**Who and why**
- Blind students and office workers, and the schools that support them, who want a page of braille from speech without a sighted helper.
- Our start-up needs its first units in users' hands this year, so that they can tell us what to change.

**Product**
- A desktop printer that turns dictated text into braille embossed on single sheets.

**What it must do**
- Emboss A4 braille paper, 210 x 297 mm, 160 g/m2, with braille to ISO 17049.
- At least 26 cells by 22 lines on a page.
- A full page in 10 minutes; 20 pages a day.
- A dot in heavy paper takes 20 N.
- The user loads and removes the sheet by touch, and may press on the middle of the sheet area with 100 N.

**Works with**
- Our smart speaker: 99 mm across, 43 mm high, 12 V, 15 W. It stands beside the printer, is powered from it, and sends text by wireless.
- A sealed 24 V, 150 W table adapter. No mains inside the printer.

**Limits**
- 700 x 700 mm of desk and 300 mm high, with everything that moves or plugs in, speaker aside.
- 15 kg, so that one person can carry it.
- Indoors, 10 to 40 °C.

**Safety and service**
- No moving part may press on a hand with more than 150 N.
- A stop button that can be found by touch and halts all motion.
- Electrics and embossing parts can be exchanged at the user's desk with hand tools, with the frame left standing.

**Business**
- 40 a year. Design changes between batches are likely.
- Selling price at most 175,000 rupees.
- We have a general workshop for metal, plastics and assembly, and regular suppliers for castings, mouldings, profiles, sheet work, springs, circuit boards, heat treatment and finishing.

**Design reasoning**

**1. The page sets the field and the pace**

I take dots 2.5 mm apart, cells 6.3 and lines 10.1. Thirty cells by 25 lines then span 29 x 6.3 + 2.5 = 185.2 mm by 24 x 10.1 + 5 = 247.4 mm, which fits A4 with 12.4 mm at each side.

At three dots a cell, a full page has 30 x 25 x 3 = 2,250 dots. Seven dots a second take 320 s, which leaves time for travel within the 10 minutes. Twenty pages make 45,000 strokes a day. The load cases are 20 N up at the punch anywhere in the field, 100 N down on the bed, and a hand in the way of a moving part.

**2. The sheet lies still**

- Feed rollers would save depth, but they could run over fresh dots, and slip would shift the lines.
- A moving table keeps its grip, but its 298 mm nest would sweep 298 + 247 = 545 mm at the height where hands rest.
- A bridge over a still sheet fits the 700 mm limit, and the user always finds the nest in the same place. I choose this.

The dots are punched downward, so the text is mirrored and the sheet is turned over for reading.

**3. One punch and 4,500 pits**

A row of punches would be faster, but a solenoid is 36 mm wide and dots are 2.5 mm apart, so levers would be needed. One punch can meet the page time and serves the price. A die that follows under the sheet would need a second gantry. A fixed die needs no mechanism.

The die is five aluminium bands with 900 conical pits each, 90 degrees and 1.6 mm across. A 1 mm ball with 0.2 mm paper around it bottoms in the cone with the dot 0.5 mm high. Pits and outline are milled in one set-up, so bands laid edge to edge keep the line pitch. The computer is taught three corner pits and works out the rest, which spares exact location of the die.

Glued to the bed, the die couldn't be exchanged at the user's desk. M2 screws hold it, four in each band and six in the 2 mm frame round the bands. Those in the bands stand where four cells meet, sqrt(1.9^2 + 2.55^2) - 0.8 = 2.4 mm from the nearest pit's edge. An M3 head, 5.5 mm across, would cut into the pits; a thin M2 head of 3.5 mm in a 3.9 mm seat leaves 0.4 mm, and lies 0.1 mm below the surface. Each screw has 0.2 mm of play all round, so the bands are pushed edge to edge before it is tightened.

The die is 2 mm thick and lies on the bed. A 3 mm foam mat round it forms a 211 x 298 mm nest, 1 mm deep. Eight magnets pull a 0.8 mm steel frame onto the margins: 0.2 + 0.8 = 1 mm, flush with the mat. At the rear end of its travel the head stands behind the nest.

**4. A bolted frame and a thin, ribbed bed**

A welded frame would need a jig and machined rail seats. Slotted 35 mm aluminium profile is sawn, squared and bolted, and accepts later changes. The frame is 400 x 520 mm on 70 mm legs.

A thick bed plate would use up mass. I take 2 mm sheet with three bonded 15 x 15 x 1 tubes. One tube has I = (15^4 - 13^4)/12 = 1,839 mm4. If it alone carried a 20 N dot over the 450 mm between the cross beams, it would sag 20 x 450^3/(48 x 69,000 x 1,839) = 0.3 mm. The pit stops the punch with up to 34 N, which would make it 0.5 mm; with paper in the pit, the punch tolerates 0.8 mm.

**5. Three belt axes of one kind**

A screw of 5 mm lead would need 3,600 rpm for 300 mm/s, too fast for a stepper of this size. A belt on a 24-tooth, 3 mm pitch pulley moves 72 mm a turn and needs 250 rpm.

Ground rail guides would cost more than this load deserves. Each rail is a hollow 30 x 21 mm profile with a hardened 4 mm rod bonded into each flank. Four grooved rollers carry the carriage, two of them on eccentrics that take out play. The belt returns through the hollow.

- **Y, needed:** bridge and head are estimated at 4 kg. At 5 m/s2 they need 20 N, and a 2.5 mm step takes about 45 ms.
- **Y, given:** a NEMA 23 stepper gives 0.7 N m at speed and its full 2.8 A: 0.7/0.01146 = 61 N. At the 2 A that hands allow, about 61 x 2/2.8 = 44 N is left. X moves less mass with the same motor.
- **Both sides together:** the Y rails are 365 mm apart, and one driven side would rack the bridge. A second motor could lose step against the first, so an 8 mm cross shaft drives the other belt. With 10 N on that belt the shaft itself winds up about 0.01 mm at the pulley; what the jaw couplings add is to be tested.
- **Structure:** the X rail has about 16,000 mm4, so 20 N at the middle of 365 mm bends it 0.02 mm. The stylus is 80 mm behind the rail's middle and the rods are 29 mm apart, so the tilt puts 20 x 80/29 = 55 N on each side's pair of rollers.

The right rail's screws have play. It is lined up by running the bridge, then tightened.

**6. A punch that the pit stops**

A 24 V, 20 W push solenoid starts with nearly 15 N against a 3 N return spring. The pit ends the stroke, at 4 mm when bare and at 3.7 mm with paper in it. At least 0.5 mm is then left to the solenoid's core, so a bed slightly high or low gives the same dot and the plunger can't stick to the core. A shim sets that gap.

Pulses of 20 ms at seven a second are 14% duty, against the solenoid's 25%. A cut-out opens at 80 °C, and the head box is printed in ASA because it lives beside that heat. The stylus is hardened tool steel in a bronze bush. The plunger's return blow lands on a rubber pad under 4.6 mm of roof.

**7. Hands near the machine**

With 1:1 drive and the motors' full 2.8 A, the holding torque of 1.5 N m would give 1.5/0.01146 = 131 N on each axis, but 131 x 1.41 = 185 N if both stalled against the same hand. Both drivers are therefore set to 2 A, which leaves about 131 x 2/2.8 = 94 N on each axis and 185 x 2/2.8 = 132 N together. A 2:1 reduction would still exceed the limit. The foot that strips the sheet off the stylus passes 1 mm above mat and frame, so no finger gets under the point. Covers close the cross shaft, its couplings and the pulley pockets that overhang.

The stop button stands 70 mm proud of the right side. One contact cuts both motor drivers, the other the solenoid. The computer stays on.

**8. Leads and electrics**

Drivers, computer and interface board sit in a folded tray under the bed. Outside leads end in keyed round plugs on its walls. Slots 70 mm long under the computer let 2.4 GHz through. One chain beside the frame serves the bridge and a smaller one the head. The smaller curls to a radius of about 12 mm, so the solenoid's lead is a flat pair 1.4 mm thick.

**Bought**

Motors, drivers, computer, solenoid, belts, pulleys, rollers, bearings, couplings, chains, connectors, gussets, switches and screws.

**Making 40 a year**

No piece that we make needs a mould or casting pattern, so changes cost little. Only the rails' own profile needs an extrusion die.

- Sawn: beams, legs, rails, rods, ribs and shaft tube. Constant sections, with holes drilled in jigs.
- Laser-cut: bed, die frame, mat, sheet frame, guards, keeper, shim, foot, rail strips and tray. Flat outlines; only the tray is folded. Left square as cut, the edges of bed, tray, die frame and sheet frame would need care where fingers go, and the user works by touch. All four are deburred and their edges rounded to 0.3 mm, at the cost of some handwork. The model shows this on the three flat ones; on the tray it is done after folding, by a note to the workshop.
- Milled from 6061: carriages, end blocks, forks, motor adapters, end stops, risers, clamps, die bands and head plates. Pockets have cutter-sized corners.
- Turned: shafts, eccentrics and stylus.
- Printed: head box and cover in ASA; control box, chain bracket, cups and switch holders in PETG. Each has a flat face for the print bed, and screws bear on brass where the load is high.
- Made outside: circuit board and spring.

**Assembly**

1. Load slot nuts, bolt the frame and match its diagonals.
2. Bond ribs to the bed and magnets to the die frame. Lay in frame and bands, push the bands edge to edge and tighten their screws; screw the bed down.
3. Build and belt each module on the bench, where its pockets lie open.
4. Fit the left Y module, cross shaft and right module; then motor, stops, switches and mat.
5. Fit risers and X module. Line up the right rail, square the bridge and clamp the cross shaft.
6. Fit X motor, chain bracket and head.
7. Set both drivers to 2 A. Fit control box and tray, then chains and leads.
8. Home, teach three pits, choose the shim and emboss a trial page.

For service, the tray is unplugged, loses four screws, drops 20 mm and slides out sideways. A new driver must be set to 2 A before it is fitted, as the limit of 150 N on a hand depends on it. To reach the stylus, the solenoid's lead is unplugged, its tie is cut and the head is unscrewed from its top plate, because the tip stands in the foot's hole. Then front plate and foot come off together, followed by cover, solenoid and keeper, and the stylus leaves through the back.

To change the die, the bridge is pushed out of the way and the 26 screws are undone. The steel sheet frame, laid on the magnets, lifts the die frame out, and the bands can then be gripped by their ends. A new die has to be taught again.

**Check against the brief**

- A4 and page size: met, 30 cells by 25 lines against 26 by 22.
- ISO 17049: spacing is set by the die; dot height to be tested on paper.
- Page in 10 minutes, 20 pages a day: to be tested; 320 s of punching calculated.
- 20 N dot: to be tested; the solenoid gives 40 N near the end of the stroke, less 6 N of spring.
- 100 N on the bed: met for the metal; one rib alone would see 100 x 450/4/245 = 46 MPa, and the 2 mm sheet that bridges the 3 mm from its end to the cross beam 50 x 3/(15 x 2^2/6) = 15 MPa, where both alloys yield at about 160 or more. The glue at the rib's end takes those 50 N in peel, and is to be tested.
- Loading by touch: to be tested with users.
- Speaker and adapter: power met by calculation; at most 4 A x 24 V = 96 W of the 150 W is drawn, and no mains enters. The board's circuit, with the speaker's 12 V converter, isn't in the model yet; wireless through the slots is to be tested.
- Desk space: met, about 581 x 594 mm and 260 high against 700 x 700 and 300, with motor lead and full travel.
- 15 kg: estimated 11 kg, to be weighed.
- 10 to 40 °C: to be tested at the solenoid.
- 150 N on a hand: met by calculation with both drivers set to 2 A, about 94 N by either axis alone and 132 N if both stall against the same hand; to be measured. Impact is to be tested.
- Stop button: 70 mm proud, to be tried by touch with users; it cuts power to all three drives; how far the bridge coasts is to be tested.
- Service: met for electrics, solenoid, stylus and die, by the steps above.
- First units this year: not shown; delivery times must be asked, the extrusion die's first.
- Price: not costed; parts and work must be added up against 175,000 rupees before release. One punch, a fixed die, rod-and-roller guides and processes with little tooling serve it.

Weak spots, which stay open:

- At the front end of travel the X motor reaches 33.5 mm ahead of the frame, toward the user. A fixed guard must be added there.
- The motors run without feedback, so a blocked bridge must be homed again. Nothing reports the block; encoders or a regular check at the home switches must be added.
- The solenoid and speaker plugs on the board are alike; only the speaker lead's length prevents a swap. On the tray's walls both motor plugs are alike, and so are the three switch plugs. All these need different plugs.
- The printed roof above the plunger needs a life test.

design.py (build123d, millimetres) builds the pieces and their assembly, and ends with product, the parts list, where each made piece names the folder of its shop programs. Its other words: bodies: what moves as one, the first standing still; joins: how the copies of a body hold; joints: a tree, each at 0 in the pose drawn; stops: copies that meet at the end of a range; loops: pins that close a linkage; couples: gears, screws, belts and cables; springs: their two ends; cables: drawn only; order: each copy with the way it comes from, and how far; show: about six seconds of the product at work; beside: lies by the product; bends: pressed aside as the other moves; yearly: how many are made in a year; spec: the ratings, loads, sizes and flows of such a product; drives: what moves each axis; tools: tool points with their payload. Part 1 of 4:

FILE: design.py
"""Voice-enabled braille printer: a belt-driven gantry that punches a sheet on a flat bed with one solenoid."""

import math
from collections import defaultdict

from build123d import *


# ---------------------------------------------------------------- fasteners
CLEAR = {2.5: 2.9, 3: 3.4, 4: 4.5, 5: 5.5, 6: 6.6}  # clearance holes
COUNTERBORE = {3: 6.0, 4: 8.0}
COUNTERSINK = {3: 6.72, 4: 8.96}  # ISO 10642 heads
PITCH = {2.5: 0.45, 3: 0.5, 4: 0.7, 5: 0.8, 6: 1.0, 8: 1.25}
CAP_HEAD = {3: (5.5, 2.5), 4: (7.0, 3), 5: (8.5, 4)}  # ISO 4762: head, key
BUTTON_HEAD = {3: (5.7, 1.65, 2), 4: (7.6, 2.2, 2.5), 5: (9.5, 2.75, 3), 6: (10.5, 3.3, 4), 8: (14.0, 4.4, 5)}  # ISO 7380: head, height, key
WASHER = {4: (4.3, 9, 0.8), 5: (5.3, 10, 1.0)}  # ISO 7089
INSERT_L = {3: 5, 4: 8, 5: 8}
LEAD_IN, MOUTH, EDGE_R = 0.5, 0.3, 2  # chamfers of shafts and of seats; corners of flat pieces
TOUCH_R = 0.3  # rounds the edges of flat pieces where fingers go; workshop: deburr the tray's edges too and round them to 0.3 by hand after folding, which isn't drawn

# ---------------------------------------------------------------- frame
FRAME_W, FRAME_D, LEG_L = 400, 520, 70
PROFILE, PROFILE_R = 35, 2  # T-slot profile, slot 8
SLOT_W, LIP, CAVITY_W, CAVITY_KNEE = 8.2, 2.1, 19, 11
CORE, CORE_HOLE, CORE_THREAD_L = 12, 6.8, 22
VOID, VOID_AT = 4.4, 13.4
KEY_HOLE_D = 6.5  # lets a key through the side beam to the core screw
FRAME_TOP = LEG_L + PROFILE
BEAM_Z = LEG_L + PROFILE / 2
SIDE_X = (FRAME_W - PROFILE) / 2
CROSS_L = FRAME_W - 2 * PROFILE
CROSS_Y = (PROFILE / 2, FRAME_D - PROFILE / 2)
CAP_T, CAP_PEG_L, CAP_DIMPLE, CAP_PRESS = 3, 8, 3, 0.08
CAP_BARBS = (3, 2.5, 1.2, 0.4)  # count, pitch, width, height
GUSSET, GUSSET_W, GUSSET_T, GUSSET_CHEEK, GUSSET_TOE, GUSSET_HOLE_AT = 35, 28, 4, 2.5, 7, 21
NUT_L, NUT_W, NUT_T, NUT_BEVEL, NUT_NECK = 16, 7.8, 4.2, 1.8, 1.6

# ---------------------------------------------------------------- bed
BED_W, BED_D, BED_T = 329, 518, 2
BED_SCREW_X = 78
RIB, RIB_WALL, RIB_L, RIB_X = 15, 1, 444, (-BED_SCREW_X, 0, BED_SCREW_X)  # stiffen the bed under the die
BED_TOP = FRAME_TOP + BED_T
BED_GROMMET = (10, 8, 13, 1.2)  # hole, bore, flange and its thickness: the home switch passes through
BED_HOLE_D, BED_HOLE_AT = 5, (BED_SCREW_X, 53)
MAT_W, MAT_Y, MAT_T = 300, (56, 472), 3

# ---------------------------------------------------------------- die: it lies in a window of the mat, under the sheet
DOT_PITCH, CELL_PITCH, LINE_PITCH = 2.5, 6.3, 10.1  # braille, ISO 17049
CELLS, BAND_LINES, BANDS = 30, 5, 5
PIT_D = 1.6  # a 90 degree cone: with the sheet in it, a dot 0.5 high
DIE_T, DIE_PLAY, DIE_Y = 2, 0.1, 301.1  # the computer is taught three corner pits, and works out the rest
BAND = (CELLS * CELL_PITCH + 2, BAND_LINES * LINE_PITCH)
DIE_TOP = BED_TOP + DIE_T
SHEET_W, SHEET_D, SHEET_T, SHEET_Y = 210, 297, 0.2, 284.5  # A4
NEST = (SHEET_W + 1, SHEET_D + 1)  # the mat stands 1 above the die and guides the sheet all round
FINGER_NOTCH = (30, 14)  # in the nest's front edge, where frame and sheet are lifted
HOLD_T, HOLD_BARS = 0.8, (9, 20, 6)  # the sheet frame, flush with the mat: its side, front and rear bars
DIE_MAGNET_SEAT_D, DIE_MAGNET_GRID = 4.2, (201, 88, 2, 4)
DIE_SCREW_D, DIE_SCREW_HEAD, DIE_SCREW_L = 2, (3.5, 0.8), 3  # ends just inside the bed's underside
DIE_SCREW_HOLE_D, DIE_SCREW_SEAT, DIE_SCREW_GRID = 2.4, (3.9, 0.9), (201, 141, 2, 3)  # with play: the bands are pushed edge to edge, then tightened

# ---------------------------------------------------------------- belt module: x along the rail from its drive end, z from its underside
Y_RAIL_L, X_RAIL_L = 438, 405
RAIL_W, RAIL_H, RAIL_R = 30, 21, 0.6
HOLLOW_W, RAIL_FLOOR, RAIL_DECK = 18, 2, 3  # the belt returns through the hollow
GROOVE_Z, GROOVE_H, GROOVE_DEPTH = 10, 3, 2
ROD_D, ROD_Y, ROD_Z, ROD_SHORT, ROD_GAP = 4, 14.5, 17.5, 0.3, 0.2  # laid in from the side, in epoxy
RAIL_SIDE_Z = 5  # height of the tapped holes in the flanks
RAIL_FOOT_Y, RAIL_FOOT_X, RAIL_FOOT_DEPTH = 12, (24, 219, 414), 5.5
GROOVE_SCREW_X = 402
DOWEL_D, DOWEL_L, DOWEL_SEAT_D, DOWEL_HOLE_D, DOWEL_X = 3, 10, 2.98, 3.1, 30  # places the X rail, and so its stops, on the left riser
STRIP_W, STRIP_T, STRIP_OVER = 32, 8, 28
STRIP_SCREW_X, STRIP_SCREW_HOLE_D = (38, 400), 5  # from below, with play: the right rail is lined up by the bridge, then tightened
STRIP_WINDOW, STRIP_WINDOW_X = (166, 21), (128.5, 309.5)
BELT_PITCH, BELT_W, BELT_BACK, BELT_LAND = 3, 15, 0.8, 0.38  # HTD 3M
BELT_TOOTH = ((0.45, 1.15), (0.9, 0))  # half a tooth: along the belt, depth under the land
TEETH, AXIS_Z = 24, 15
PITCH_R = TEETH * BELT_PITCH / (2 * math.pi)
DEGREES_A_MM = 360 / (TEETH * BELT_PITCH)
PULLEY_FACE, PULLEY_FLANGE_D, PULLEY_FLANGE_T, PULLEY_HUB_D, PULLEY_HUB_L = 16.3, 25, 1.2, 16, 7.5
PULLEY_GROOVE = (2.0, 1.3, 1.28)  # mouth, bottom, depth
SET_SCREW_Y = PULLEY_FACE / 2 + PULLEY_FLANGE_T + PULLEY_HUB_L / 2
BLOCK_L, BLOCK_W, BLOCK_H, BLOCK_R, BLOCK_WALL = 42, 49, 31, 1, 3
BLOCK_LIFT, TONGUE_LEAD_IN = 0.4, 1  # the blocks hang clear of the strip: only the tongue's top sets their height
POCKET_H, POCKET_R = 28.8, 4.2
DRIVE_POCKET, IDLER_POCKET = (32, 34.6), (36, 30.2)  # length, width
DRIVE_AT, IDLER_AT = 19, 17  # pulley axes from the rail's ends
BELT_GAP_W, BELT_WINDOW_L, BELT_GAP_Z = 17, 11, (5.8, 24.2)
TONGUE_L, TONGUE_W, TONGUE_Z, TONGUE_R, TONGUE_RELIEF_D = 19, 17.7, (7, RAIL_H - RAIL_DECK), 2, 6.4
TONGUE_SCREW_X = (5.5, 14)
GUARD_X, GUARD_W, GUARD_T, GUARD_THREAD_L = (10, BLOCK_L), 48, 1, 6  # closes the pockets that overhang the risers
GUARD_SCREWS = [(38, -20), (38, 20)]
SHAFT_D, SHAFT_PLAY, SHAFT_SHORT, SHAFT_LONG, SHAFT_FLAT = 8, 0.01, 28.5, 36, (0.5, 8)
BEARING_D, BEARING_W, BEARING_FLANGE_D, BEARING_FLANGE_T, BEARING_RACE_D = 16, 5, 18, 1.1, 10.6  # F688
BEARING_SEAT_D = BEARING_D - 0.01  # N7
CIRCLIP_GROOVE_D, CIRCLIP_GROOVE_W, CIRCLIP_T = 7.6, 0.9, 0.8  # DIN 471
CIRCLIP_Y = BLOCK_W / 2 + BEARING_FLANGE_T + 0.05
FORK_W, FORK_GAP, FORK_H, FORK_X, FORK_BACK, FORK_CORNER, FORK_R = 30, 20, 20, (-7, 20.3), 6.5, 4, 2.6  # meets the block's wall before the screw can meet the belt
AXLE_D, AXLE_SEAT_D, RACE_D = 5, 4.98, 13
CARRIAGE_L, CARRIAGE_W, CARRIAGE_Z, CARRIAGE_R = 92, 62, (14, 38), 1.5
TUNNEL_W, WINDOW_L, WINDOW_Z, WINDOW_IN = 34.4, 48, 32, 16
TUNNEL_Z = AXIS_Z + PITCH_R + BELT_BACK  # the ceiling bears on the belt's back
ROLLER_X, ROLLER_Y, ROLLER_D, ROLLER_W, ROLLER_RING, ROLLER_GROOVE_R = 33, 22, 13, 6, (7, 6.4), 2.02  # SG10
ROLLER_POCKET_R = 7.2
ROLLER_CEILING = ROD_Z + ROLLER_RING[1] / 2 + WASHER[4][2]
ECCENTRIC_D, ECCENTRIC_PLAY, ECCENTRIC_L, ECCENTRIC_THROW = 7, 0.04, 13.2, 0.5
ECCENTRIC_HEAD, ECCENTRIC_SEAT, ECCENTRIC_SLOT = (10, 2.8), (10.5, 3), (1.5, 1.2)
DRIVER_HOLE_D = 7  # lets a screwdriver through riser and top plate to the eccentrics
DECK_HOLES = [(x, y) for x in (-38, 38) for y in (-11, 11)]
MAGNET_D, MAGNET_SEAT_D, MAGNET_T, MAGNET_AT = 4, 4.1, 2, (42, 27)
CLAMP_X, CLAMP_L, CLAMP_W, CLAMP_T, CLAMP_SCREW_Y, CLAMP_GROOVE_D, CLAMP_SEAT = 12, 44, 29, 4.4, 11, 2.5, 4
CLAMP_GROOVES, CLAMP_R = 14, 1.5
CLAMP_Z = AXIS_Z + PITCH_R - BELT_LAND
STOP_L, STOP_OUT, STOP_Z, STOP_RELIEF, STOP_RIB = 12, 14, (0.5, 23), (2.3, 13.5), (1.5, 2.8)
BUMPER_D, BUMPER_T, BUMPER_Z, STOP_BUMPER_Y, BLOCK_BUMPER_Y = 8, 3, 18.5, 23, 20.4
X_OVERRUN, Y_OVERRUN = 1, 2  # from the end of a range to its bumper; the head is still free when the bumper is squashed flat
HOLDER_L, HOLDER_OUT, HOLDER_Z, HOLDER_SCREW_X, HOLDER_STEP = 51, 17, (-4, 11.5), 13.5, 1.5
HOLDER_DIMPLE, HOLDER_SEAM, HOLDER_SLOT_W = (7, 2), (18, 1.2, 0.8), 2.6
SWITCH, SWITCH_REACH = (8, 6, 4), 2.5  # Hall switch; it trips so far before the magnet is over it
SWITCH_X = (HOLDER_L - SWITCH[0]) / 2

# ---------------------------------------------------------------- motors: NEMA 23
MOTOR, MOTOR_L, MOTOR_FRONT, MOTOR_REAR, MOTOR_CORNER, MOTOR_RELIEF_R = 56.4, 64, 5, 10, 3, 4.8
MOTOR_HOLES, MOTOR_PILOT, MOTOR_SHAFT_L, MOTOR_ROTOR_D, MOTOR_REAR_HOLE = 47.14, (38.1, 1.6), 21, 36, 10
ADAPTER_L, ADAPTER_FLANGE, ADAPTER_T, ADAPTER_NECK, ADAPTER_R = 40, 57, 7, (38, 30), 3
ADAPTER_BORE, ADAPTER_LIP, ADAPTER_SCREWS, ADAPTER_SEAT, ADAPTER_KEY_HOLE = 22, 2, 22, 24, (24, 12)
ADAPTER_PILOT, ADAPTER_CENTRING_D = (MOTOR_PILOT[0] + 0.1, 2), BEARING_FLANGE_D + 0.2
COUPLING_D, COUPLING_L, COUPLING_GAP = 20, 25, 8  # gap: between the ends of the shafts
COUPLING_Y = SHAFT_LONG + COUPLING_GAP / 2
CROSS_SHAFT_L = 2 * (SIDE_X - SHAFT_LONG - COUPLING_GAP)
CUP_FLANGE, CUP_BARREL, CUP_NECK, CUP_SEAT, CUP_WALL = (29, 3), (25, 29), (16, 41), 35, 1.6  # covers a coupling of the cross shaft: size and height of each step
CUP_KEY_SLOT = (24, 5)  # a key passes to the coupling's screws, a finger doesn't
SHAFT_TUBE_D, SHAFT_TUBE_WALL, SHAFT_TUBE_PLAY = 12, 1, 0.3  # stands still round the cross shaft
SHAFT_TUBE_L = 2 * (SIDE_X - BLOCK_W / 2 - CUP_SEAT - SHAFT_TUBE_PLAY)
MOTOR_PLUG, MOTOR_PLUG_IN = (17, 5.8, 9), 6  # keyed, 6 ways

# ---------------------------------------------------------------- bridge
Y_RAIL_END, Y_RAIL_Z = 482, FRAME_TOP + STRIP_T
BRIDGE_Y, Y_TRAVEL = 345, (-250, 40)
RISER_L, RISER_W, RISER_H, RISER_R, RISER_SEAT, RISER_POCKET = 90, 58, 23, 1.5, 12, (56, 50, 15, 6.5)
RISER_STEP = (8, 0.5)  # the X rail bears on the risers, its end blocks and motor adapter don't
RISER_Z = Y_RAIL_Z + CARRIAGE_Z[1]
X_RAIL_Z = RISER_Z + RISER_H
TOE_X, TOE_Y = 9.5, 21
TOE_L, TOE_Y0, TOE_Y1, TOE_H, TOE_HEEL, TOE_RELIEF = 14, 13.3, 29, 11.3, 3, 0.5
TOE_STEP = (RAIL_W / 2 + 0.3, GROOVE_Z - GROOVE_H / 2)
X_CARRIAGE_X, HEAD_OFFSET, X_STROKE = 57.5, 20, 204
HEAD_X = X_CARRIAGE_X + HEAD_OFFSET
X_TRAVEL = (-X_STROKE / 2 - HEAD_X, X_STROKE / 2 - HEAD_X)
Y_HOME = Y_RAIL_END - BRIDGE_Y - Y_TRAVEL[0]  # places of the carriages along their rails
Y_FAR = Y_RAIL_END - BRIDGE_Y - Y_TRAVEL[1]
X_HOME, X_FAR = (X_RAIL_L / 2 + X_CARRIAGE_X + t for t in X_TRAVEL)
STOP_REACH = CARRIAGE_L / 2 + BUMPER_T + STOP_L / 2
Y_STOP_X, X_STOP_X = Y_FAR - Y_OVERRUN - STOP_REACH, (X_HOME - X_OVERRUN - STOP_REACH, X_FAR + X_OVERRUN + STOP_REACH)
Y_HOLDER_X, X_HOLDER_X = Y_HOME - MAGNET_AT[0] + SWITCH_REACH + SWITCH_X, X_HOME + MAGNET_AT[0] + SWITCH_X

# ---------------------------------------------------------------- head: x from the stylus, y from the box's front, z from the floor
HEAD_Y = BRIDGE_Y + 57
HEAD_TOP = X_RAIL_Z + CARRIAGE_Z[1]
SHIM_T, SHIM_D = 1, 14  # sets the stroke down to the die: changed for one of 0.3 to 1.7 to suit
BOX_TOP = HEAD_TOP - SHIM_T
TOP_L, TOP_T, TOP_R, TOP_SEAT = 90, 9, 2, 4.5
HANGER_W, HANGER_T, HANGER_Z, HANGER_NECK = 120, 10, (128, 176), (-65, 25)
HANGER_SCREW_X = (-56, -19, 19)
BOX_W, BOX_D, BOX_Z, BOX_WALL, BOX_FRONT, BOX_FLOOR, BOX_ROOF = 50, 42, 117, 3, 6, 8, 11
BOX_RECESS_W, BOX_CABLE_Z, BOX_TIE_Z = 16, 184, 195
BOX_LEDGE, BOX_PLAY = (10, 6), 0.2  # half the gap, height of the lower pair: the upper pair takes the solenoid's blows off its screws
BOX_SLEEVE, BOX_SLEEVE_SEAT_D = (4.3, 6, 3.5), 8.4  # takes the force of the solenoid's screws off the plastic
KEEPER_W, KEEPER_T, KEEPER_GAP, KEEPER_SLOT = 28, 1, 0.3, 5  # holds the stylus down while the solenoid is out
HEAD_SOCKET, HEAD_SOCKET_LIP, HEAD_PLUG = (8, 7, 6), 1.2, (6, 4.5, 9)  # keyed, 2 ways; the plug passes through both chains
CUT_OUT = (7, 3.5, 15)  # thermal cut-out on the solenoid's frame
COVER_T, COVER_SCREW_X, COVER_VENTS = 2.4, 17, (28, 3, 8, 7)
COVER_SCREW_Z = (BOX_Z + BOX_FLOOR / 2, BOX_TOP - BOX_ROOF / 2)
FRONT_W, FRONT_T, FRONT_Z, FRONT_R, FRONT_THREAD_L = 118, 6, (115, 176), 1, 8
FRONT_SCREW_X, FRONT_SCREW_Z, FRONT_SLOT_Z, FRONT_GROOVE = 41, 158, (141, 166), (-54, 3.2, 2, 138, 171)
FOOT_T, FOOT_W, FOOT_BAR, FOOT_NOSE, FOOT_HOLE, FOOT_SCREW_X = 4, 116, (-8.5, 4), (28, 30), 5, (-45, 0, 45)
FOOT_R, FOOT_BEVEL = 3.5, 1.5  # bevelled all round, so that it rides over an edge
SOLENOID_L, SOLENOID_W, SOLENOID_H, SOLENOID_T, SOLENOID_AXIS, SOLENOID_HOLES = 50, 36, 31, 2, 16.8, 28
PLUNGER_D, PUSH_ROD_D, PUSH_ROD_OUT, PLUNGER_OUT, SOLENOID_CORE = 12, 4, 4, 9, 15
PUNCH_STROKE, CORE_GAP = 4, 0.5  # the pit ends the stroke, not the core: a bed 0.5 high or low gives the same dot, and the plunger can't stick
SHOW_CELLS, SHOW_SPEED = ((27, 24), (0, 24), (29, 0)), 230  # cell and line, from the front left
STYLUS_L, STYLUS_D, STYLUS_PLAY, STYLUS_HEAD, STYLUS_R, STYLUS_TIP = 28, 4, 0.03, (8, 3), 0.6, (1, 1.5, 5)  # tip: diameter, straight, end of the cone
STYLUS_CHAMFER = 0.8  # the push rod rides up it as the solenoid goes in
STYLUS_Y = BOX_FRONT + SOLENOID_AXIS
STYLUS_Z = DIE_TOP - PIT_D / 2 + (math.sqrt(2) - 1) * STYLUS_TIP[0] / 2 + PUNCH_STROKE
KEEPER_Z = STYLUS_Z + STYLUS_L + KEEPER_GAP
SOLENOID_Z = STYLUS_Z + STYLUS_L + PUSH_ROD_OUT
PLUNGER_TOP = SOLENOID_Z + SOLENOID_L + PLUNGER_OUT
BUSH_D, BUSH_L, BUSH_FLANGE = 8, 8, (12, 2)
BUSH_Z = BOX_Z + BUSH_L - BUSH_FLANGE[1]  # its flange is sunk in the floor, which leaves a thick roof for the plunger's return blows
SPRING_D, SPRING_WIRE, SPRING_COILS, SPRING_FREE = 6.5, 0.6, 9, 16.6  # 3 N at rest, 5.9 N in the pit
SPRING_Z = BUSH_Z + BUSH_FLANGE[1]
SPRING_L = STYLUS_Z + STYLUS_L - STYLUS_HEAD[1] - SPRING_Z

# ---------------------------------------------------------------- drag chains: pitch, height, width, plate, inner and outer bar, pin; the end links' cheek, foot and screws
BLACK = dict(pitch=30, h=18, w=32, t=1.6, bars=(12, 13), pin=6, cheek=18, foot=(38, 32, 2.5), holes=((17, 0), (30, 0)), screw=5, bend=(-2, 72), still=2)
ORANGE = dict(pitch=13, h=9, w=12, t=1.0, bars=(7, 9.6), pin=3, cheek=19, foot=(19, 26, 1.6), holes=((13, -9.5), (13, 9.5)), screw=3, bend=(-1.8, 65), still=1)
CHAIN_PLAY, CHAIN_PROUD = 0.15, 0.5
BLACK_BENDS = [0] * 7 + [30, 60, 60, 30] + [0] * 4  # at each pin, from the bracket on
ORANGE_BENDS = [0, 38, 58, 4] + [-1.4] * 19 + [0] * 2 + [4, 52, 60, 60, 20.6]  # it sags, with its links just short of their stops
ORANGE_PARTS, ORANGE_LIFT = (range(4), range(4, 25), range(25, 30)), 60  # rise, sag and curl; travel that draws the sag out
BLACK_SPAN, BLACK_END_Y = 60, 325
BRACKET_X = -FRAME_W / 2 - BLACK_SPAN
BLACK_START = (BRACKET_X - BLACK["h"] / 2 - CHAIN_PROUD, 385, BEAM_Z)
ORANGE_Y = 376
ORANGE_START = (BRACKET_X - ORANGE["h"] / 2 - CHAIN_PROUD, ORANGE_Y, 199)
ORANGE_END = (32, ORANGE_Y, HEAD_TOP + TOP_T + ORANGE["h"] / 2 + CHAIN_PROUD)
BRACKET_T, BRACKET_Y, BRACKET_Z, BRACKET_KNEE = 11, (345, 390, 423), (73, 198), (104, 132)
BRACKET_BOSS, BRACKET_LUG, BRACKET_TIE_Z, BRACKET_SEAT, BRACKET_RECESS = (24, 173), (13, 36, 112, 138), 131, 15, 9.6
SLEEVE = (4.3, 6, BRACKET_SEAT)  # takes the screws' force off the plastic
BRACKET_SCREWS = ((7, 6), (7, 17))  # y and z on the drive housing's end
BRACKET_SPARE_D, BRACKET_SPARES, LUG_SCREW_Y = 3, ((361, 143), (361, 152)), 352

# ---------------------------------------------------------------- what holds the cables
TIE_W, TIE_T, TIE_HEAD, TIE_SLOT = 2.5, 1, (4.5, 3.5, 4.5), (2, 4)
HEAD_TIE, BRACKET_TIE = (4, HANGER_T, 3, 3), (5, 9, 4.5, 8)  # depth and width of the post, then of the bundle
CLIP, CLIP_Z, SWITCH_LEAD_D, MOTOR_LEAD_D = (10, 7, 1), 4, 2, 4.5
Y_CLIP_X, X_CLIP_X, RISER_CLIP_Y = (100, 200, 300), (65, 95), (-35, 15)

# ---------------------------------------------------------------- electrics under the bed
TRAY_W, TRAY_Y, TRAY_Z, TRAY_T, TRAY_R = 320, (225, 430), 32, 1.2, 1.5
TRAY_FLANGE_X, TRAY_END_W, TRAY_END_Z, TRAY_SCREW_Y = 192, 311, 88, (245, 410)
TRAY_FLOOR, TRAY_DROP = TRAY_Z + TRAY_T, 20  # unplugged and unscrewed, it drops so far and draws out to the side
TRAY_VENTS = (36, 4, 10, 9)  # length, width, pitch, count
TRAY_VENT_X, TRAY_VENT_Z = (-70, 70), 60
RADIO_SLOTS = (70, 4, 10, 3)  # under the computer: longer than half a wave at 2.4 GHz, and an inlet for air
GX = {12: dict(hole=12.2, front=9.5, flange=(15, 2), back=6.5, cups=3.5, bore=9.6, key=14, body=13, length=34),  # GX12 and GX16 circular connectors
      16: dict(hole=16.2, front=11.5, flange=(19, 2.5), back=7.5, cups=4.5, bore=13.2, key=18, body=17, length=39)}
GX_NUT_T, GX_RING_Z, GX_PLAY, GX_KEY = 2, 4.5, 0.3, (1.5, 0.8)
SOCKET_Z = 48
SOCKETS = {"X switch": (12, 3, "left", 285), "solenoid": (12, 2, "left", 310), "X motor": (12, 4, "left", 335), "left switch": (12, 3, "left", 360), "speaker": (12, 5, "left", 385),
           "Y motor": (12, 4, "left", 410), "right switch": (12, 3, "front", 144), "controls": (16, 5, "right", 375), "supply": (16, 2, "right", 405)}  # size, pins, wall, place along it
DRIVER_AT, DRIVER, DRIVER_HOLES = ((-74, 277), (-74, 378)), (58, 92, 21), 85
COMPUTER_AT, COMPUTER, COMPUTER_HOLES = (105, 276), (56, 85, 1.5), ((-24.5, -39), (24.5, -39), (-24.5, 19), (24.5, 19))  # 58 x 49 pattern
BOARD_AT, BOARD, BOARD_HOLES, BOARD_HOLE_D, BOARD_R = (17, 275), (100, 72, 1.6), (91, 63), 3.2, 3
BOARD_PLUGS = {"supply": (34, 29), "switched": (20, 29), "solenoid": (4, 30), "X driver": (-12, 30), "Y driver": (-29, 30), "speaker": (-44, 19),
               "left switch": (-44, 7), "right switch": (-44, -6), "X switch": (-44, -19), "computer": (43, -6)}
CLINCH_HOLE, STANDOFF_L = 4.2, 8

# ---------------------------------------------------------------- control box on the right beam, near the front: y from the stop button
CONTROL_AT, CONTROL_Y, CONTROL_OUT, CONTROL_WALL, CONTROL_R = 95, (-28, 64), 43, 2.4, 3
CONTROL_SCREW_Y, CONTROL_POST_D, CONTROL_LUG = (-21, 21), 11, (7.8, 1.5)
STOP_BUTTON_HOLE = 16.2
ROCKER_Y, ROCKER_CUT, ROCKER_RIM, ROCKER_DEPTH = 40, (19.2, 13), (21, 15, 2), 12.5
GLAND_D, GLAND_HOLE, GLAND_H, GLAND_IN, GLAND_KEY, GLAND_NUT, GLAND_BORE = 12, 12.3, 22, 8, 15, (17, 5), 6.5  # M12 x 1.5

# ---------------------------------------------------------------- speaker
SPEAKER_AT, SPEAKER_TURN = (-392, 157), 53
SPEAKER_D, SPEAKER_H, SPEAKER_RING_D, SPEAKER_TOP_D, SPEAKER_BUTTON, SPEAKER_JACK_Z = 99, 43, 93, 85, (13, 23), 13
PLUG_D, PLUG_L, PLUG_RIBS = 10, 26, (2.4, 3, 0.9)  # pitch, count and width of the grooves in its strain relief

BOTTOM = (Align.CENTER, Align.CENTER, Align.MIN)
TOP = (Align.CENTER, Align.CENTER, Align.MAX)
CUT = Mode.SUBTRACT
UP, DOWN, RIGHT, LEFT, REAR, FRONT = (0, 0, 1), (0, 0, -1), (1, 0, 0), (-1, 0, 0), (0, 1, 0), (0, -1, 0)


def block(x, y, z, mode=Mode.ADD):
    """A box between two values on each axis, in the part that is being built."""
    with Locations((min(x), min(y), min(z))):
        Box(abs(x[1] - x[0]), abs(y[1] - y[0]), abs(z[1] - z[0]), align=Align.MIN, mode=mode)


def span(size, middle=0):
    return middle - size / 2, middle + size / 2


def grid(dx, dy):
    return [(x, y) for x in span(dx) for y in span(dy)]


def facing(point, normal, x_dir=None):
    """The place at a point whose z axis points along normal."""
    return Plane(point, x_dir=x_dir, z_dir=normal).location


def holes(points, normal, d, depth, counterbore=None, countersink=None):
    """Holes into a face with that outward normal. counterbore: diameter and depth; countersink: diameter."""
    with Locations(*[facing(p, normal) for p in points]):
        Cylinder(d / 2, depth, align=TOP, mode=CUT)
        if counterbore:
            Cylinder(counterbore[0] / 2, counterbore[1], align=TOP, mode=CUT)
        if countersink:
            Cone(d / 2, countersink / 2, (countersink - d) / 2, align=TOP, mode=CUT)


def hex_socket(z, key, depth):
    with BuildSketch(Plane.XY.offset(z)) as socket:
        RegularPolygon(key / 2, 6, major_radius=False)
    extrude(socket.sketch, amount=-depth, mode=CUT)


# ================================================================ frame
def profile_section():
    half = PROFILE / 2
    with BuildSketch() as slot:
        side = [(half + 1, SLOT_W / 2), (half - LIP, SLOT_W / 2), (half - LIP, CAVITY_W / 2), (CAVITY_KNEE, CAVITY_W / 2), (CORE / 2, CAVITY_W / 2 - CAVITY_KNEE + CORE / 2)]
        Polygon(*side, *[(x, -y) for x, y in reversed(side)], align=None)
    with BuildSketch() as section:
        RectangleRounded(PROFILE, PROFILE, PROFILE_R)
        with PolarLocations(0, 4):
            add(slot.sketch, mode=CUT)
        fillet([v for v in section.vertices() if abs(min(abs(v.X), abs(v.Y)) - SLOT_W / 2) < 0.01 and max(abs(v.X), abs(v.Y)) > half - 0.01], 1)
        with GridLocations(2 * VOID_AT, 2 * VOID_AT, 2, 2):
            RectangleRounded(VOID, VOID, 1, mode=CUT)
        Circle(CORE_HOLE / 2, mode=CUT)
    return section.sketch


def make_leg():
    with BuildPart() as leg:
        extrude(profile_section(), amount=LEG_L)
    return leg.part


def make_side_beam():
    with BuildPart() as beam:
        extrude(profile_section(), amount=FRAME_D)
        holes([(PROFILE / 2, 0, z) for z in CROSS_Y], RIGHT, KEY_HOLE_D, PROFILE)
        holes([(0, PROFILE / 2, Y_RAIL_END - x) for x in STRIP_SCREW_X], REAR, STRIP_SCREW_HOLE_D, PROFILE)
    return beam.part


def make_cross_beam():
    with BuildPart() as beam:
        extrude(profile_section(), amount=CROSS_L)
        holes([(0, 0, 0)], DOWN, 8, CORE_THREAD_L)  # M8 in both ends
        holes([(0, 0, CROSS_L)], UP, 8, CORE_THREAD_L)
    return beam.part


def make_end_cap():
    with BuildPart() as cap:
        with BuildSketch():
            RectangleRounded(PROFILE, PROFILE, PROFILE_R)
        extrude(amount=CAP_T)
        fillet(cap.edges().group_by(Axis.Z)[-1], 0.8)
        count, pitch, width, height = CAP_BARBS
        Cylinder(CORE_HOLE / 2 - height, CAP_PEG_L, align=TOP)
        with Locations(*[(0, 0, k * pitch - CAP_PEG_L) for k in range(count)]):  # barbs, drawn as the core hole squeezes them
            Cylinder((CORE_HOLE + CAP_PRESS) / 2, width, align=BOTTOM)
        with PolarLocations(CAVITY_KNEE, 2):  # lugs in two slots keep it square
            Box(3, CAVITY_W - 4, 3, align=TOP)
        holes([(0, 0, CAP_T)], UP, CAP_DIMPLE, CAP_T)
    return cap.part


def make_gusset():
    with BuildPart() as gusset:
        with BuildSketch(Plane.XZ):
            Polygon((0, 0), (GUSSET, 0), (GUSSET, GUSSET_TOE), (GUSSET_TOE, GUSSET), (0, GUSSET), align=None)
        extrude(amount=GUSSET_W / 2, both=True)
        block((GUSSET_T, GUSSET), span(GUSSET_W - 2 * GUSSET_CHEEK), (GUSSET_T, GUSSET), CUT)
        block((GUSSET - 5, GUSSET - 2), span(NUT_W), (-1.5, 0))  # lugs that enter the slots
        block((-1.5, 0), span(NUT_W), (GUSSET - 5, GUSSET - 2))
        holes([(GUSSET_HOLE_AT, 0, GUSSET_T)], UP, CLEAR[6], GUSSET_T)
        holes([(GUSSET_T, 0, GUSSET_HOLE_AT)], RIGHT, CLEAR[6], GUSSET_T)
    return gusset.part


def make_hammer_nut(thread):
    with BuildPart() as nut:
        with BuildSketch(Plane.YZ) as side:
            Rectangle(NUT_L, NUT_T, align=(Align.CENTER, Align.MAX))
            chamfer(side.vertices().group_by(Axis.Y)[0], NUT_BEVEL)
        extrude(amount=NUT_W / 2, both=True)
        with BuildSketch() as neck:
            Rectangle(NUT_W, NUT_W)
            fillet([v for v in neck.vertices() if v.X * v.Y > 0], 0.45 * NUT_W)
        extrude(amount=NUT_NECK)
        holes([(0, 0, NUT_NECK)], UP, thread, NUT_NECK + NUT_T)
    return nut.part


BED_SCREWS = [(x, y) for y in CROSS_Y for x in (-BED_SCREW_X, BED_SCREW_X)]
BED_CABLE_AT = (SIDE_X - MAGNET_AT[1], Y_RAIL_END - Y_HOLDER_X + SWITCH_X)


def make_bed():
    """Underside at z = 0, front edge of the frame at y = 0."""
    with BuildPart() as bed:
        with BuildSketch():
            with Locations((0, FRAME_D / 2)):
                RectangleRounded(BED_W, BED_D, EDGE_R)
        extrude(amount=BED_T)
        fillet(bed.edges().group_by(Axis.Z)[0] + bed.edges().group_by(Axis.Z)[-1], TOUCH_R)
        holes([(x, y, BED_T) for x, y in BED_SCREWS], UP, CLEAR[6], BED_T)
        holes([(*BED_CABLE_AT, BED_T)], UP, BED_GROMMET[0], BED_T)
        holes([(*BED_HOLE_AT, BED_T)], UP, BED_HOLE_D, BED_T)
        holes([(x, y, BED_T) for x, y in DIE_SCREWS], UP, DIE_SCREW_D, BED_T)
    return bed.part


def make_bed_rib():
    with BuildPart() as rib:
        with BuildSketch():
            Rectangle(RIB, RIB)
            Rectangle(RIB - 2 * RIB_WALL, RIB - 2 * RIB_WALL, mode=CUT)
        extrude(amount=RIB_L / 2, both=True)
    return rib.part


def make_mat():
    """y from the middle of the sheet."""
    with BuildPart() as mat:
        with BuildSketch():
            with Locations((0, sum(MAT_Y) / 2 - SHEET_Y)):
                RectangleRounded(MAT_W, MAT_Y[1] - MAT_Y[0], EDGE_R)
            Rectangle(*NEST, mode=CUT)
            with Locations((0, -NEST[1] / 2)):
                RectangleRounded(*FINGER_NOTCH, EDGE_R, mode=CUT)
        extrude(amount=MAT_T)
    return mat.part


DIE_WINDOW = (BAND[0] + 2 * DIE_PLAY, BANDS * BAND[1] + 2 * DIE_PLAY)
DIE_MAGNETS = [(place.position.X, place.position.Y) for place in GridLocations(*DIE_MAGNET_GRID)]
DIE_FRAME_SCREWS = [(place.position.X, place.position.Y) for place in GridLocations(*DIE_SCREW_GRID)]
BAND_SCREWS = grid(20 * CELL_PITCH, 3 * LINE_PITCH)  # where four cells meet, and clear of the bed's ribs
DIE_SCREWS = [(x, SHEET_Y + y) for x, y in DIE_FRAME_SCREWS] + [(x, DIE_Y + place.position.Y + y) for place in GridLocations(0, BAND[1], 1, BANDS) for x, y in BAND_SCREWS]
HOLD_WINDOW = (span(SHEET_W - 2 * HOLD_BARS[0]), (HOLD_BARS[1] - SHEET_D / 2, SHEET_D / 2 - HOLD_BARS[2]))


def make_die_frame():
    """Places the die bands, and carries the sheet's margins and the magnets; y from the middle of the sheet."""
    with BuildPart() as frame:
        with BuildSketch():
            Rectangle(*NEST)
            with Locations((0, DIE_Y - SHEET_Y)):
                Rectangle(*DIE_WINDOW, mode=CUT)
            with Locations((0, -NEST[1] / 2)):
                RectangleRounded(*FINGER_NOTCH, EDGE_R, mode=CUT)
            with Locations(*DIE_MAGNETS):
                Circle(DIE_MAGNET_SEAT_D / 2, mode=CUT)
        extrude(amount=DIE_T)
        fillet(frame.faces().sort_by(Axis.Z)[-1].outer_wire().edges(), TOUCH_R)
        holes([(x, y, DIE_T) for x, y in DIE_FRAME_SCREWS], UP, DIE_SCREW_HOLE_D, DIE_T, counterbore=DIE_SCREW_SEAT)
    return frame.part


def make_die_band():
    """Five lines of cells, with a pit for each of a cell's six dots."""
    with BuildPart() as band:
        with BuildSketch():
            RectangleRounded(*BAND, 1)
        extrude(amount=DIE_T)
        with Locations((0, 0, DIE_T)), GridLocations(CELL_PITCH, LINE_PITCH, CELLS, BAND_LINES), GridLocations(DOT_PITCH, DOT_PITCH, 2, 3):
            Cone(0, PIT_D / 2, PIT_D / 2, align=TOP, mode=CUT)
        holes([(x, y, DIE_T) for x, y in BAND_SCREWS], UP, DIE_SCREW_HOLE_D, DIE_T, counterbore=DIE_SCREW_SEAT)
    return band.part


def make_sheet_frame():
    """The magnets draw it onto all four margins of the sheet."""
    across, along = HOLD_WINDOW
    with BuildPart() as frame:
        with BuildSketch():
            RectangleRounded(SHEET_W, SHEET_D, EDGE_R)
            with Locations((0, sum(along) / 2)):
                RectangleRounded(across[1] - across[0], along[1] - along[0], EDGE_R, mode=CUT)
        extrude(amount=HOLD_T)
        fillet(frame.edges().group_by(Axis.Z)[0] + frame.edges().group_by(Axis.Z)[-1], TOUCH_R)
    return frame.part


def make_sheet():
    with BuildPart() as sheet:
        Box(SHEET_W, SHEET_D, SHEET_T, align=BOTTOM)
    return sheet.part


# ================================================================ belt module
def rail_section():
    with BuildSketch() as section:
        with Locations((0, RAIL_H / 2)):
            RectangleRounded(RAIL_W, RAIL_H, RAIL_R)
        with Locations((0, (RAIL_FLOOR + RAIL_H - RAIL_DECK) / 2)):
            Rectangle(HOLLOW_W, RAIL_H - RAIL_DECK - RAIL_FLOOR, mode=CUT)
        with Locations((-RAIL_W / 2, GROOVE_Z), (RAIL_W / 2, GROOVE_Z)):
            Rectangle(2 * GROOVE_DEPTH, GROOVE_H, mode=CUT)
        with Locations(*[(y, ROD_Z) for y in span(2 * ROD_Y + ROD_GAP)]):  # each rod lies on the bottom of its seat
            Circle((ROD_D + ROD_GAP) / 2, mode=CUT)
    return section.sketch


def rail_holes(length):
    """Where the rail is drilled: in its deck, its left and right flank (x, thread) and its underside."""
    deck = [x for d in TONGUE_SCREW_X for x in (d, length - d)]
    if length == X_RAIL_L:
        return deck, [], [(x, 4) for x in X_STOP_X] + [(x, 3) for x in span(2 * HOLDER_SCREW_X, X_HOLDER_X)], []
    feet = [(x, y) for x in RAIL_FOOT_X for y in span(2 * RAIL_FOOT_Y)]
    return deck, [(Y_STOP_X, 4)] + [(x, 3) for x in span(2 * HOLDER_SCREW_X, Y_HOLDER_X)], [(Y_STOP_X, 4)], feet


def make_rail(length):
    deck, left, right, feet = rail_holes(length)
    with BuildPart() as rail:
        extrude(Plane.YZ * rail_section(), amount=length)
        holes([(x, 0, RAIL_H) for x in deck], UP, CLEAR[4], RAIL_DECK)
        for side, taps in ((-1, left), (1, right)):
            for x, thread in taps:
                holes([(x, side * RAIL_W / 2, RAIL_SIDE_Z)], (0, side, 0), thread, (RAIL_W - HOLLOW_W) / 2)
        if feet:
            holes([(x, y, 0) for x, y in feet], DOWN, 3, RAIL_FOOT_DEPTH)
            holes([(GROOVE_SCREW_X, -RAIL_W / 2, GROOVE_Z)], FRONT, 3, (RAIL_W - HOLLOW_W) / 2)
        else:
            holes([(DOWEL_X, RAIL_FOOT_Y, 0)], DOWN, DOWEL_HOLE_D, RAIL_FOOT_DEPTH)
    return rail.part


def make_y_rail():
    return make_rail(Y_RAIL_L)


def make_x_rail():
    return make_rail(X_RAIL_L)


def make_rod(length):
    with BuildPart() as rod:
        Cylinder(ROD_D / 2, length - 2 * ROD_SHORT, align=BOTTOM)
        chamfer(rod.edges().filter_by(GeomType.CIRCLE), MOUTH)
    return rod.part


def make_y_rod():
    return make_rod(Y_RAIL_L)


def make_x_rod():
    return make_rod(X_RAIL_L)


def make_rail_strip():
    """Underside at z = 0; x as on the rail above it."""
    with BuildPart() as strip:
        with BuildSketch():
            with Locations((Y_RAIL_L / 2, 0)):
                RectangleRounded(Y_RAIL_L + 2 * STRIP_OVER, STRIP_W, EDGE_R)
            with Locations(*[(x, 0) for x in STRIP_WINDOW_X]):
                SlotOverall(*STRIP_WINDOW, mode=CUT)
        extrude(amount=STRIP_T)
        holes([(x, 0, STRIP_T) for x in STRIP_SCREW_X], UP, 4, STRIP_T)
        holes([(x, y, 0) for x, y in rail_holes(Y_RAIL_L)[3]], DOWN, CLEAR[3], STRIP_T, countersink=COUNTERSINK[3])
    return strip.part


def end_block(pocket):
    """What drive housing and idler block share: the face at x = 0 meets the rail, and the tongue at -x enters it."""
    with BuildPart() as body:
        with BuildSketch(Plane.XY.offset(BLOCK_LIFT)):
            with Locations((BLOCK_L / 2, 0)):
                RectangleRounded(BLOCK_L, BLOCK_W, BLOCK_R)
        extrude(amount=BLOCK_H - BLOCK_LIFT)
        with BuildSketch(Plane.XY.offset(TONGUE_Z[0])) as tongue:
            Rectangle(TONGUE_L, TONGUE_W, align=(Align.MAX, Align.CENTER))
            chamfer(tongue.vertices().group_by(Axis.X)[0], TONGUE_R)
            with Locations(*[(-TONGUE_RELIEF_D / 2, y) for y in span(TONGUE_W)]):  # reliefs let the rail's end seat
                Circle(TONGUE_RELIEF_D / 2, mode=CUT)
        extrude(amount=TONGUE_Z[1] - TONGUE_Z[0])
        with Locations(Location((-TONGUE_L, 0, TONGUE_Z[1]), (0, 45, 0))):  # lead-in across the tip
            Box(math.sqrt(2) * TONGUE_LEAD_IN, TONGUE_W, math.sqrt(2) * TONGUE_LEAD_IN, mode=CUT)
        with BuildSketch():
            with Locations((BLOCK_WALL + pocket[0] / 2, 0)):
                RectangleRounded(*pocket, POCKET_R)
        extrude(amount=POCKET_H, mode=CUT)
        block((0, BLOCK_WALL), span(BELT_GAP_W), (0, BELT_GAP_Z[0]), CUT)
        with BuildSketch(Plane.XY.offset(BELT_GAP_Z[1])):
            RectangleRounded(2 * BELT_WINDOW_L, BELT_GAP_W, TONGUE_RELIEF_D / 2)
        extrude(amount=BLOCK_H, mode=CUT)
        holes([(-x, 0, TONGUE_Z[1]) for x in TONGUE_SCREW_X], UP, 4, TONGUE_Z[1] - TONGUE_Z[0])
        holes([(x, y, BLOCK_LIFT) for x, y in GUARD_SCREWS], DOWN, 3, GUARD_THREAD_L)
    return body.part


def make_pulley_guard():
    with BuildPart() as guard:
        with BuildSketch():
            with Locations((sum(GUARD_X) / 2, 0)):
                RectangleRounded(GUARD_X[1] - GUARD_X[0], GUARD_W, EDGE_R)
        extrude(amount=GUARD_T)
        holes([(x, y, GUARD_T) for x, y in GUARD_SCREWS], UP, CLEAR[3], GUARD_T)
    return guard.part


def make_idler_block():
    with BuildPart() as body:
        add(end_block(IDLER_POCKET))
        holes([(BLOCK_L, 0, AXIS_Z)], RIGHT, CLEAR[4], BLOCK_WALL, countersink=COUNTERSINK[4])
    return body.part


def make_drive_housing():
    cheek = (BLOCK_W - DRIVE_POCKET[1]) / 2
    with BuildPart() as body:
        add(end_block(DRIVE_POCKET))
        for side in (-1, 1):  # seats for F688 bearings, and threads for motor adapter and coupling cup
            holes([(DRIVE_AT, side * BLOCK_W / 2, AXIS_Z)], (0, side, 0), BEARING_SEAT_D, cheek, countersink=BEARING_SEAT_D + 2 * MOUTH)
            holes([(DRIVE_AT + x, side * BLOCK_W / 2, AXIS_Z + z) for x, z in grid(ADAPTER_SCREWS, ADAPTER_SCREWS)], (0, side, 0), 3, cheek)
        holes([(BLOCK_L, -y, z) for y, z in BRACKET_SCREWS], RIGHT, 4, BLOCK_L - BLOCK_WALL - DRIVE_POCKET[0])
    return body.part


def make_idler_fork():
    """The axle lies along y through the origin."""
    with BuildPart() as fork:
        with BuildSketch() as plan:
            with Locations((sum(FORK_X) / 2, 0)):
                Rectangle(FORK_X[1] - FORK_X[0], FORK_W)
            chamfer(plan.vertices().group_by(Axis.X)[-1], FORK_CORNER)
            with Locations((FORK_X[1] - FORK_BACK, 0)):
                RectangleRounded(2 * FORK_W, FORK_GAP, FORK_R, align=(Align.MAX, Align.CENTER), mode=CUT)
        extrude(amount=FORK_H / 2, both=True)
        holes([(0, FORK_W / 2, 0)], REAR, AXLE_SEAT_D, FORK_W)
        holes([(FORK_X[1], 0, 0)], RIGHT, 4, FORK_BACK)
    return fork.part


def make_shaft(lower, upper):
    """Along z; z = 0 is the middle of the housing."""
    with BuildPart() as shaft:
        with Locations((0, 0, -lower)):
            Cylinder((SHAFT_D - SHAFT_PLAY) / 2, lower + upper, align=BOTTOM)
        chamfer(shaft.edges().filter_by(GeomType.CIRCLE), LEAD_IN)
        with Locations(*[(0, 0, z) for z in span(2 * CIRCLIP_Y + CIRCLIP_GROOVE_W)]):
            Cylinder(SHAFT_D, CIRCLIP_GROOVE_W, mode=CUT)
            Cylinder(CIRCLIP_GROOVE_D / 2, CIRCLIP_GROOVE_W)
        block((SHAFT_D / 2 - SHAFT_FLAT[0], SHAFT_D), span(SHAFT_D), span(SHAFT_FLAT[1], SET_SCREW_Y), CUT)
    return shaft.part


def make_pulley_shaft():
    return make_shaft(SHAFT_LONG, SHAFT_SHORT)


def make_through_shaft():
    return make_shaft(SHAFT_LONG, SHAFT_LONG)


def make_cross_shaft():
    with BuildPart() as shaft:
        Cylinder(SHAFT_D / 2, CROSS_SHAFT_L, align=BOTTOM)
        chamfer(shaft.edges().filter_by(GeomType.CIRCLE), LEAD_IN)
    return shaft.part


def make_shaft_tube():
    with BuildPart() as tube:
        Cylinder(SHAFT_TUBE_D / 2, SHAFT_TUBE_L)
        Cylinder(SHAFT_TUBE_D / 2 - SHAFT_TUBE_WALL, SHAFT_TUBE_L, mode=CUT)
    return tube.part


def make_coupling_cup():
    """Seats on the drive housing's cheek at z = 0; its neck carries the shaft tube."""
    (flange, thick), (barrel, shoulder), (neck, height) = CUP_FLANGE, CUP_BARREL, CUP_NECK
    room, bore, seat = barrel / 2 - CUP_WALL, SHAFT_TUBE_D / 2 - SHAFT_TUBE_WALL, (SHAFT_TUBE_D + SHAFT_TUBE_PLAY) / 2
    knee = shoulder - CUP_WALL * math.tan(math.radians(22.5))
    with BuildPart() as cup:
        with BuildSketch():
            RectangleRounded(flange, flange, ADAPTER_R)
            Circle(room, mode=CUT)
        extrude(amount=thick)
        with BuildSketch(Plane.XZ):
            Polygon((room, 0), (barrel / 2, 0), (barrel / 2, shoulder), (neck / 2, shoulder + (barrel - neck) / 2), (neck / 2, height), (seat + LEAD_IN, height), (seat, height - LEAD_IN),
                    (seat, CUP_SEAT), (bore, CUP_SEAT), (bore, knee + room - bore), (room, knee), align=None)
        revolve(axis=Axis.Z)
        holes([(x, y, thick) for x, y in grid(ADAPTER_SCREWS, ADAPTER_SCREWS)], UP, CLEAR[3], thick)
        with BuildSketch(Plane.XZ):
            with Locations((0, COUPLING_Y - BLOCK_W / 2)):
                SlotOverall(*CUP_KEY_SLOT, rotation=90)
        extrude(amount=-barrel, mode=CUT)
    return cup.part


def toothed_wheel():
    outside = PITCH_R - BELT_LAND
    mouth, bottom, depth = PULLEY_GROOVE
    with BuildPart() as wheel:
        with BuildSketch():
            Circle(outside)
            with PolarLocations(outside, TEETH, 180 / TEETH):
                Polygon((0.2, mouth / 2), (-depth, bottom / 2), (-depth, -bottom / 2), (0.2, -mouth / 2), align=None, mode=CUT)
        extrude(amount=PULLEY_FACE / 2, both=True)
        with Locations(*[(0, 0, z) for z in span(PULLEY_FACE + PULLEY_FLANGE_T)]):
            Cylinder(PULLEY_FLANGE_D / 2, PULLEY_FLANGE_T)
    return wheel.part


def make_pulley():
    with BuildPart() as pulley:
        add(toothed_wheel())
        with Locations((0, 0, SET_SCREW_Y)):
            Cylinder(PULLEY_HUB_D / 2, PULLEY_HUB_L)
        Cylinder(SHAFT_D / 2, BLOCK_W, mode=CUT)
        holes([(PULLEY_HUB_D / 2, 0, SET_SCREW_Y)], RIGHT, 4, PULLEY_HUB_D / 2)
    return pulley.part

def make_idler():
    with BuildPart() as idler:
        add(toothed_wheel())
        Cylinder(RACE_D / 2, BLOCK_W, mode=CUT)
        Cylinder(RACE_D / 2 + 1, PULLEY_FACE - 8, mode=CUT)
    return idler.part


def make_idler_bearing():
    with BuildPart() as race:
        Cylinder(RACE_D / 2 - 0.03, PULLEY_FACE + 2 * PULLEY_FLANGE_T)
        Cylinder(RACE_D / 2 + 0.97, PULLEY_FACE - 8.06)
        Cylinder(AXLE_D / 2 + 1.2, FORK_GAP - 0.1)
        Cylinder(AXLE_D / 2, FORK_GAP, mode=CUT)
    return race.part


def make_belt(rail_length):
    """Round the drive pulley at the origin and the idler on +x."""
    centres = rail_length + DRIVE_AT + IDLER_AT
    wrap = math.pi * PITCH_R

    def point(s, depth):
        back = s >= centres + wrap
        s, r = s - back * (centres + wrap), PITCH_R - BELT_LAND - depth
        turn = max(s - centres, 0) / PITCH_R
        x, y = min(s, centres) + r * math.sin(turn), r * math.cos(turn)
        return (centres - x, -y) if back else (x, y)

    tooth = [(-u, depth) for u, depth in reversed(BELT_TOOTH)] + list(BELT_TOOTH)
    count = round(2 * (centres + wrap) / BELT_PITCH)
    inside = Wire.make_polygon([point((k + 0.5) * BELT_PITCH + u, depth) for k in range(count) for u, depth in tooth])
    with BuildSketch() as back:
        with Locations((centres / 2, 0)):
            SlotCenterToCenter(centres, 2 * (PITCH_R + BELT_BACK))
    with BuildPart() as belt:
        extrude(Pos(0, 0, -BELT_W / 2) * Face(back.face().outer_wire(), [inside]), amount=BELT_W, dir=UP)
    return belt.part


def make_bearing_outer_ring():
    """The flange seats on z = 0."""
    with BuildPart() as ring:
        Cylinder(BEARING_FLANGE_D / 2, BEARING_FLANGE_T, align=BOTTOM)
        Cylinder(BEARING_D / 2, BEARING_W - BEARING_FLANGE_T, align=TOP)
        Cylinder(BEARING_RACE_D / 2 + 0.03, 3 * BEARING_W, mode=CUT)
        with Locations((0, 0, BEARING_FLANGE_T - BEARING_W / 2)):
            Cylinder(BEARING_RACE_D / 2 + 0.73, 2.06, mode=CUT)
        holes([(0, 0, BEARING_FLANGE_T)], UP, BEARING_D - 1.5, 0.3)  # the shield lies below the rings
    return ring.part


def make_bearing_inner_ring():
    with BuildPart() as ring:
        with Locations((0, 0, BEARING_FLANGE_T - BEARING_W / 2)):
            Cylinder(BEARING_RACE_D / 2, BEARING_W)
            Cylinder(BEARING_RACE_D / 2 + 0.7, 2)
            Cylinder(SHAFT_D / 2, BEARING_W, mode=CUT)
    return ring.part


def make_circlip():
    inner = CIRCLIP_GROOVE_D / 2
    with BuildPart() as ring:
        with BuildSketch():
            with Locations((0, 0.3)):
                Circle(inner + 1.2)
            with Locations((0, -inner - 1)):
                RectangleRounded(6.6, 3.8, 1)
            Circle(inner, mode=CUT)
            Rectangle(1.8, 2 * SHAFT_D, align=(Align.CENTER, Align.MAX), mode=CUT)
            with Locations((-2.1, -5.3), (2.1, -5.3)):
                Circle(0.6, mode=CUT)
        extrude(amount=CIRCLIP_T)
    return ring.part


ROLLERS = grid(2 * ROLLER_X, 2 * ROLLER_Y)
FIXED_ROLLERS = [(x, y) for x, y in ROLLERS if y > 0]
ECCENTRIC_BORES = [(x + ECCENTRIC_THROW, y) for x, y in ROLLERS if y < 0]
CLAMP_SCREWS = grid(2 * CLAMP_X, 2 * CLAMP_SCREW_Y)
MAGNET_SEATS = [(-MAGNET_AT[0], -MAGNET_AT[1]), MAGNET_AT]


def make_carriage():
    low, high = CARRIAGE_Z
    with BuildPart() as carriage:
        with BuildSketch(Plane.XY.offset(low)):
            RectangleRounded(CARRIAGE_L, CARRIAGE_W, CARRIAGE_R)
        extrude(amount=high - low)
        block(span(CARRIAGE_L), span(TUNNEL_W), (low, TUNNEL_Z), CUT)
        block(span(WINDOW_L), span(CARRIAGE_W), (low, TUNNEL_Z), CUT)
        with BuildSketch(Plane.XY.offset(low)):
            with Locations(*[(0, y) for y in span(2 * WINDOW_IN + CARRIAGE_W)]):
                RectangleRounded(WINDOW_L, CARRIAGE_W, POCKET_R)
        extrude(amount=WINDOW_Z - low, mode=CUT)
        with BuildSketch(Plane.XY.offset(low)):
            with Locations(*[(x, math.copysign(ROLLER_Y / 2, y)) for x, y in ROLLERS]):
                SlotCenterToCenter(ROLLER_Y, 2 * ROLLER_POCKET_R, rotation=90)
        extrude(amount=ROLLER_CEILING - low, mode=CUT)
        holes([(x, y, high) for x, y in DECK_HOLES + FIXED_ROLLERS], UP, 4, high - low)
        holes([(x, y, high) for x, y in ECCENTRIC_BORES], UP, ECCENTRIC_D, high - low, counterbore=ECCENTRIC_SEAT)
        holes([(x, y, high) for x, y in CLAMP_SCREWS], UP, CLEAR[3], high - low, counterbore=(COUNTERBORE[3], CLAMP_SEAT))
        holes([(x, y, low) for x, y in MAGNET_SEATS], DOWN, MAGNET_SEAT_D, MAGNET_T)
    return carriage.part


def make_eccentric():
    """The head seats on z = 0; the thread lies off centre toward -x."""
    with BuildPart() as bush:
        Cylinder((ECCENTRIC_D - ECCENTRIC_PLAY) / 2, ECCENTRIC_L, align=TOP)
        chamfer(bush.edges().group_by(Axis.Z)[0], MOUTH)
        Cylinder(ECCENTRIC_HEAD[0] / 2, ECCENTRIC_HEAD[1], align=BOTTOM)
        holes([(-ECCENTRIC_THROW, 0, ECCENTRIC_HEAD[1])], UP, 4, ECCENTRIC_L + ECCENTRIC_HEAD[1])
        block(span(2 * ECCENTRIC_HEAD[0]), span(ECCENTRIC_SLOT[0]), (ECCENTRIC_HEAD[1] - ECCENTRIC_SLOT[1], ECCENTRIC_HEAD[1]), CUT)
    return bush.part


def make_roller():
    with BuildPart() as roller:
        Cylinder(ROLLER_D / 2, ROLLER_W)
        Torus(ROLLER_Y - ROD_Y - ROD_D / 2 + ROLLER_GROOVE_R, ROLLER_GROOVE_R, mode=CUT)
        Cylinder(ROLLER_RING[0] / 2 + 0.02, ROLLER_W, mode=CUT)
        Cylinder(ROLLER_RING[0] / 2 + 0.72, 2.04, mode=CUT)
    return roller.part


def make_roller_inner_ring():
    with BuildPart() as ring:
        Cylinder(ROLLER_RING[0] / 2, ROLLER_RING[1])
        Cylinder(ROLLER_RING[0] / 2 + 0.7, 2)
        Cylinder(2, ROLLER_RING[1], mode=CUT)
    return ring.part


def make_belt_clamp():
    """The lands between the grooves lie on z = 0."""
    with BuildPart() as clamp:
        with BuildSketch():
            RectangleRounded(CLAMP_L, CLAMP_W, CLAMP_R)
        extrude(amount=-CLAMP_T)
        with GridLocations(BELT_PITCH, 0, CLAMP_GROOVES, 1):
            Cylinder(CLAMP_GROOVE_D / 2, CLAMP_W, rotation=(90, 0, 0), mode=CUT)
        holes([(x, y, 0) for x, y in CLAMP_SCREWS], UP, 3, CLAMP_T)
    return clamp.part


def make_end_stop():
    """Seats on the rail's flank at y = 0; its rib lies in the side groove."""
    with BuildPart() as stop:
        block(span(STOP_L), (0, STOP_OUT), STOP_Z)
        block(span(STOP_L), (0, STOP_RELIEF[0]), (STOP_RELIEF[1], STOP_Z[1]), CUT)
        block(span(STOP_L), (-STOP_RIB[0], 0), span(STOP_RIB[1], GROOVE_Z))
        holes([(0, STOP_OUT, RAIL_SIDE_Z)], REAR, CLEAR[4], STOP_OUT)
    return stop.part
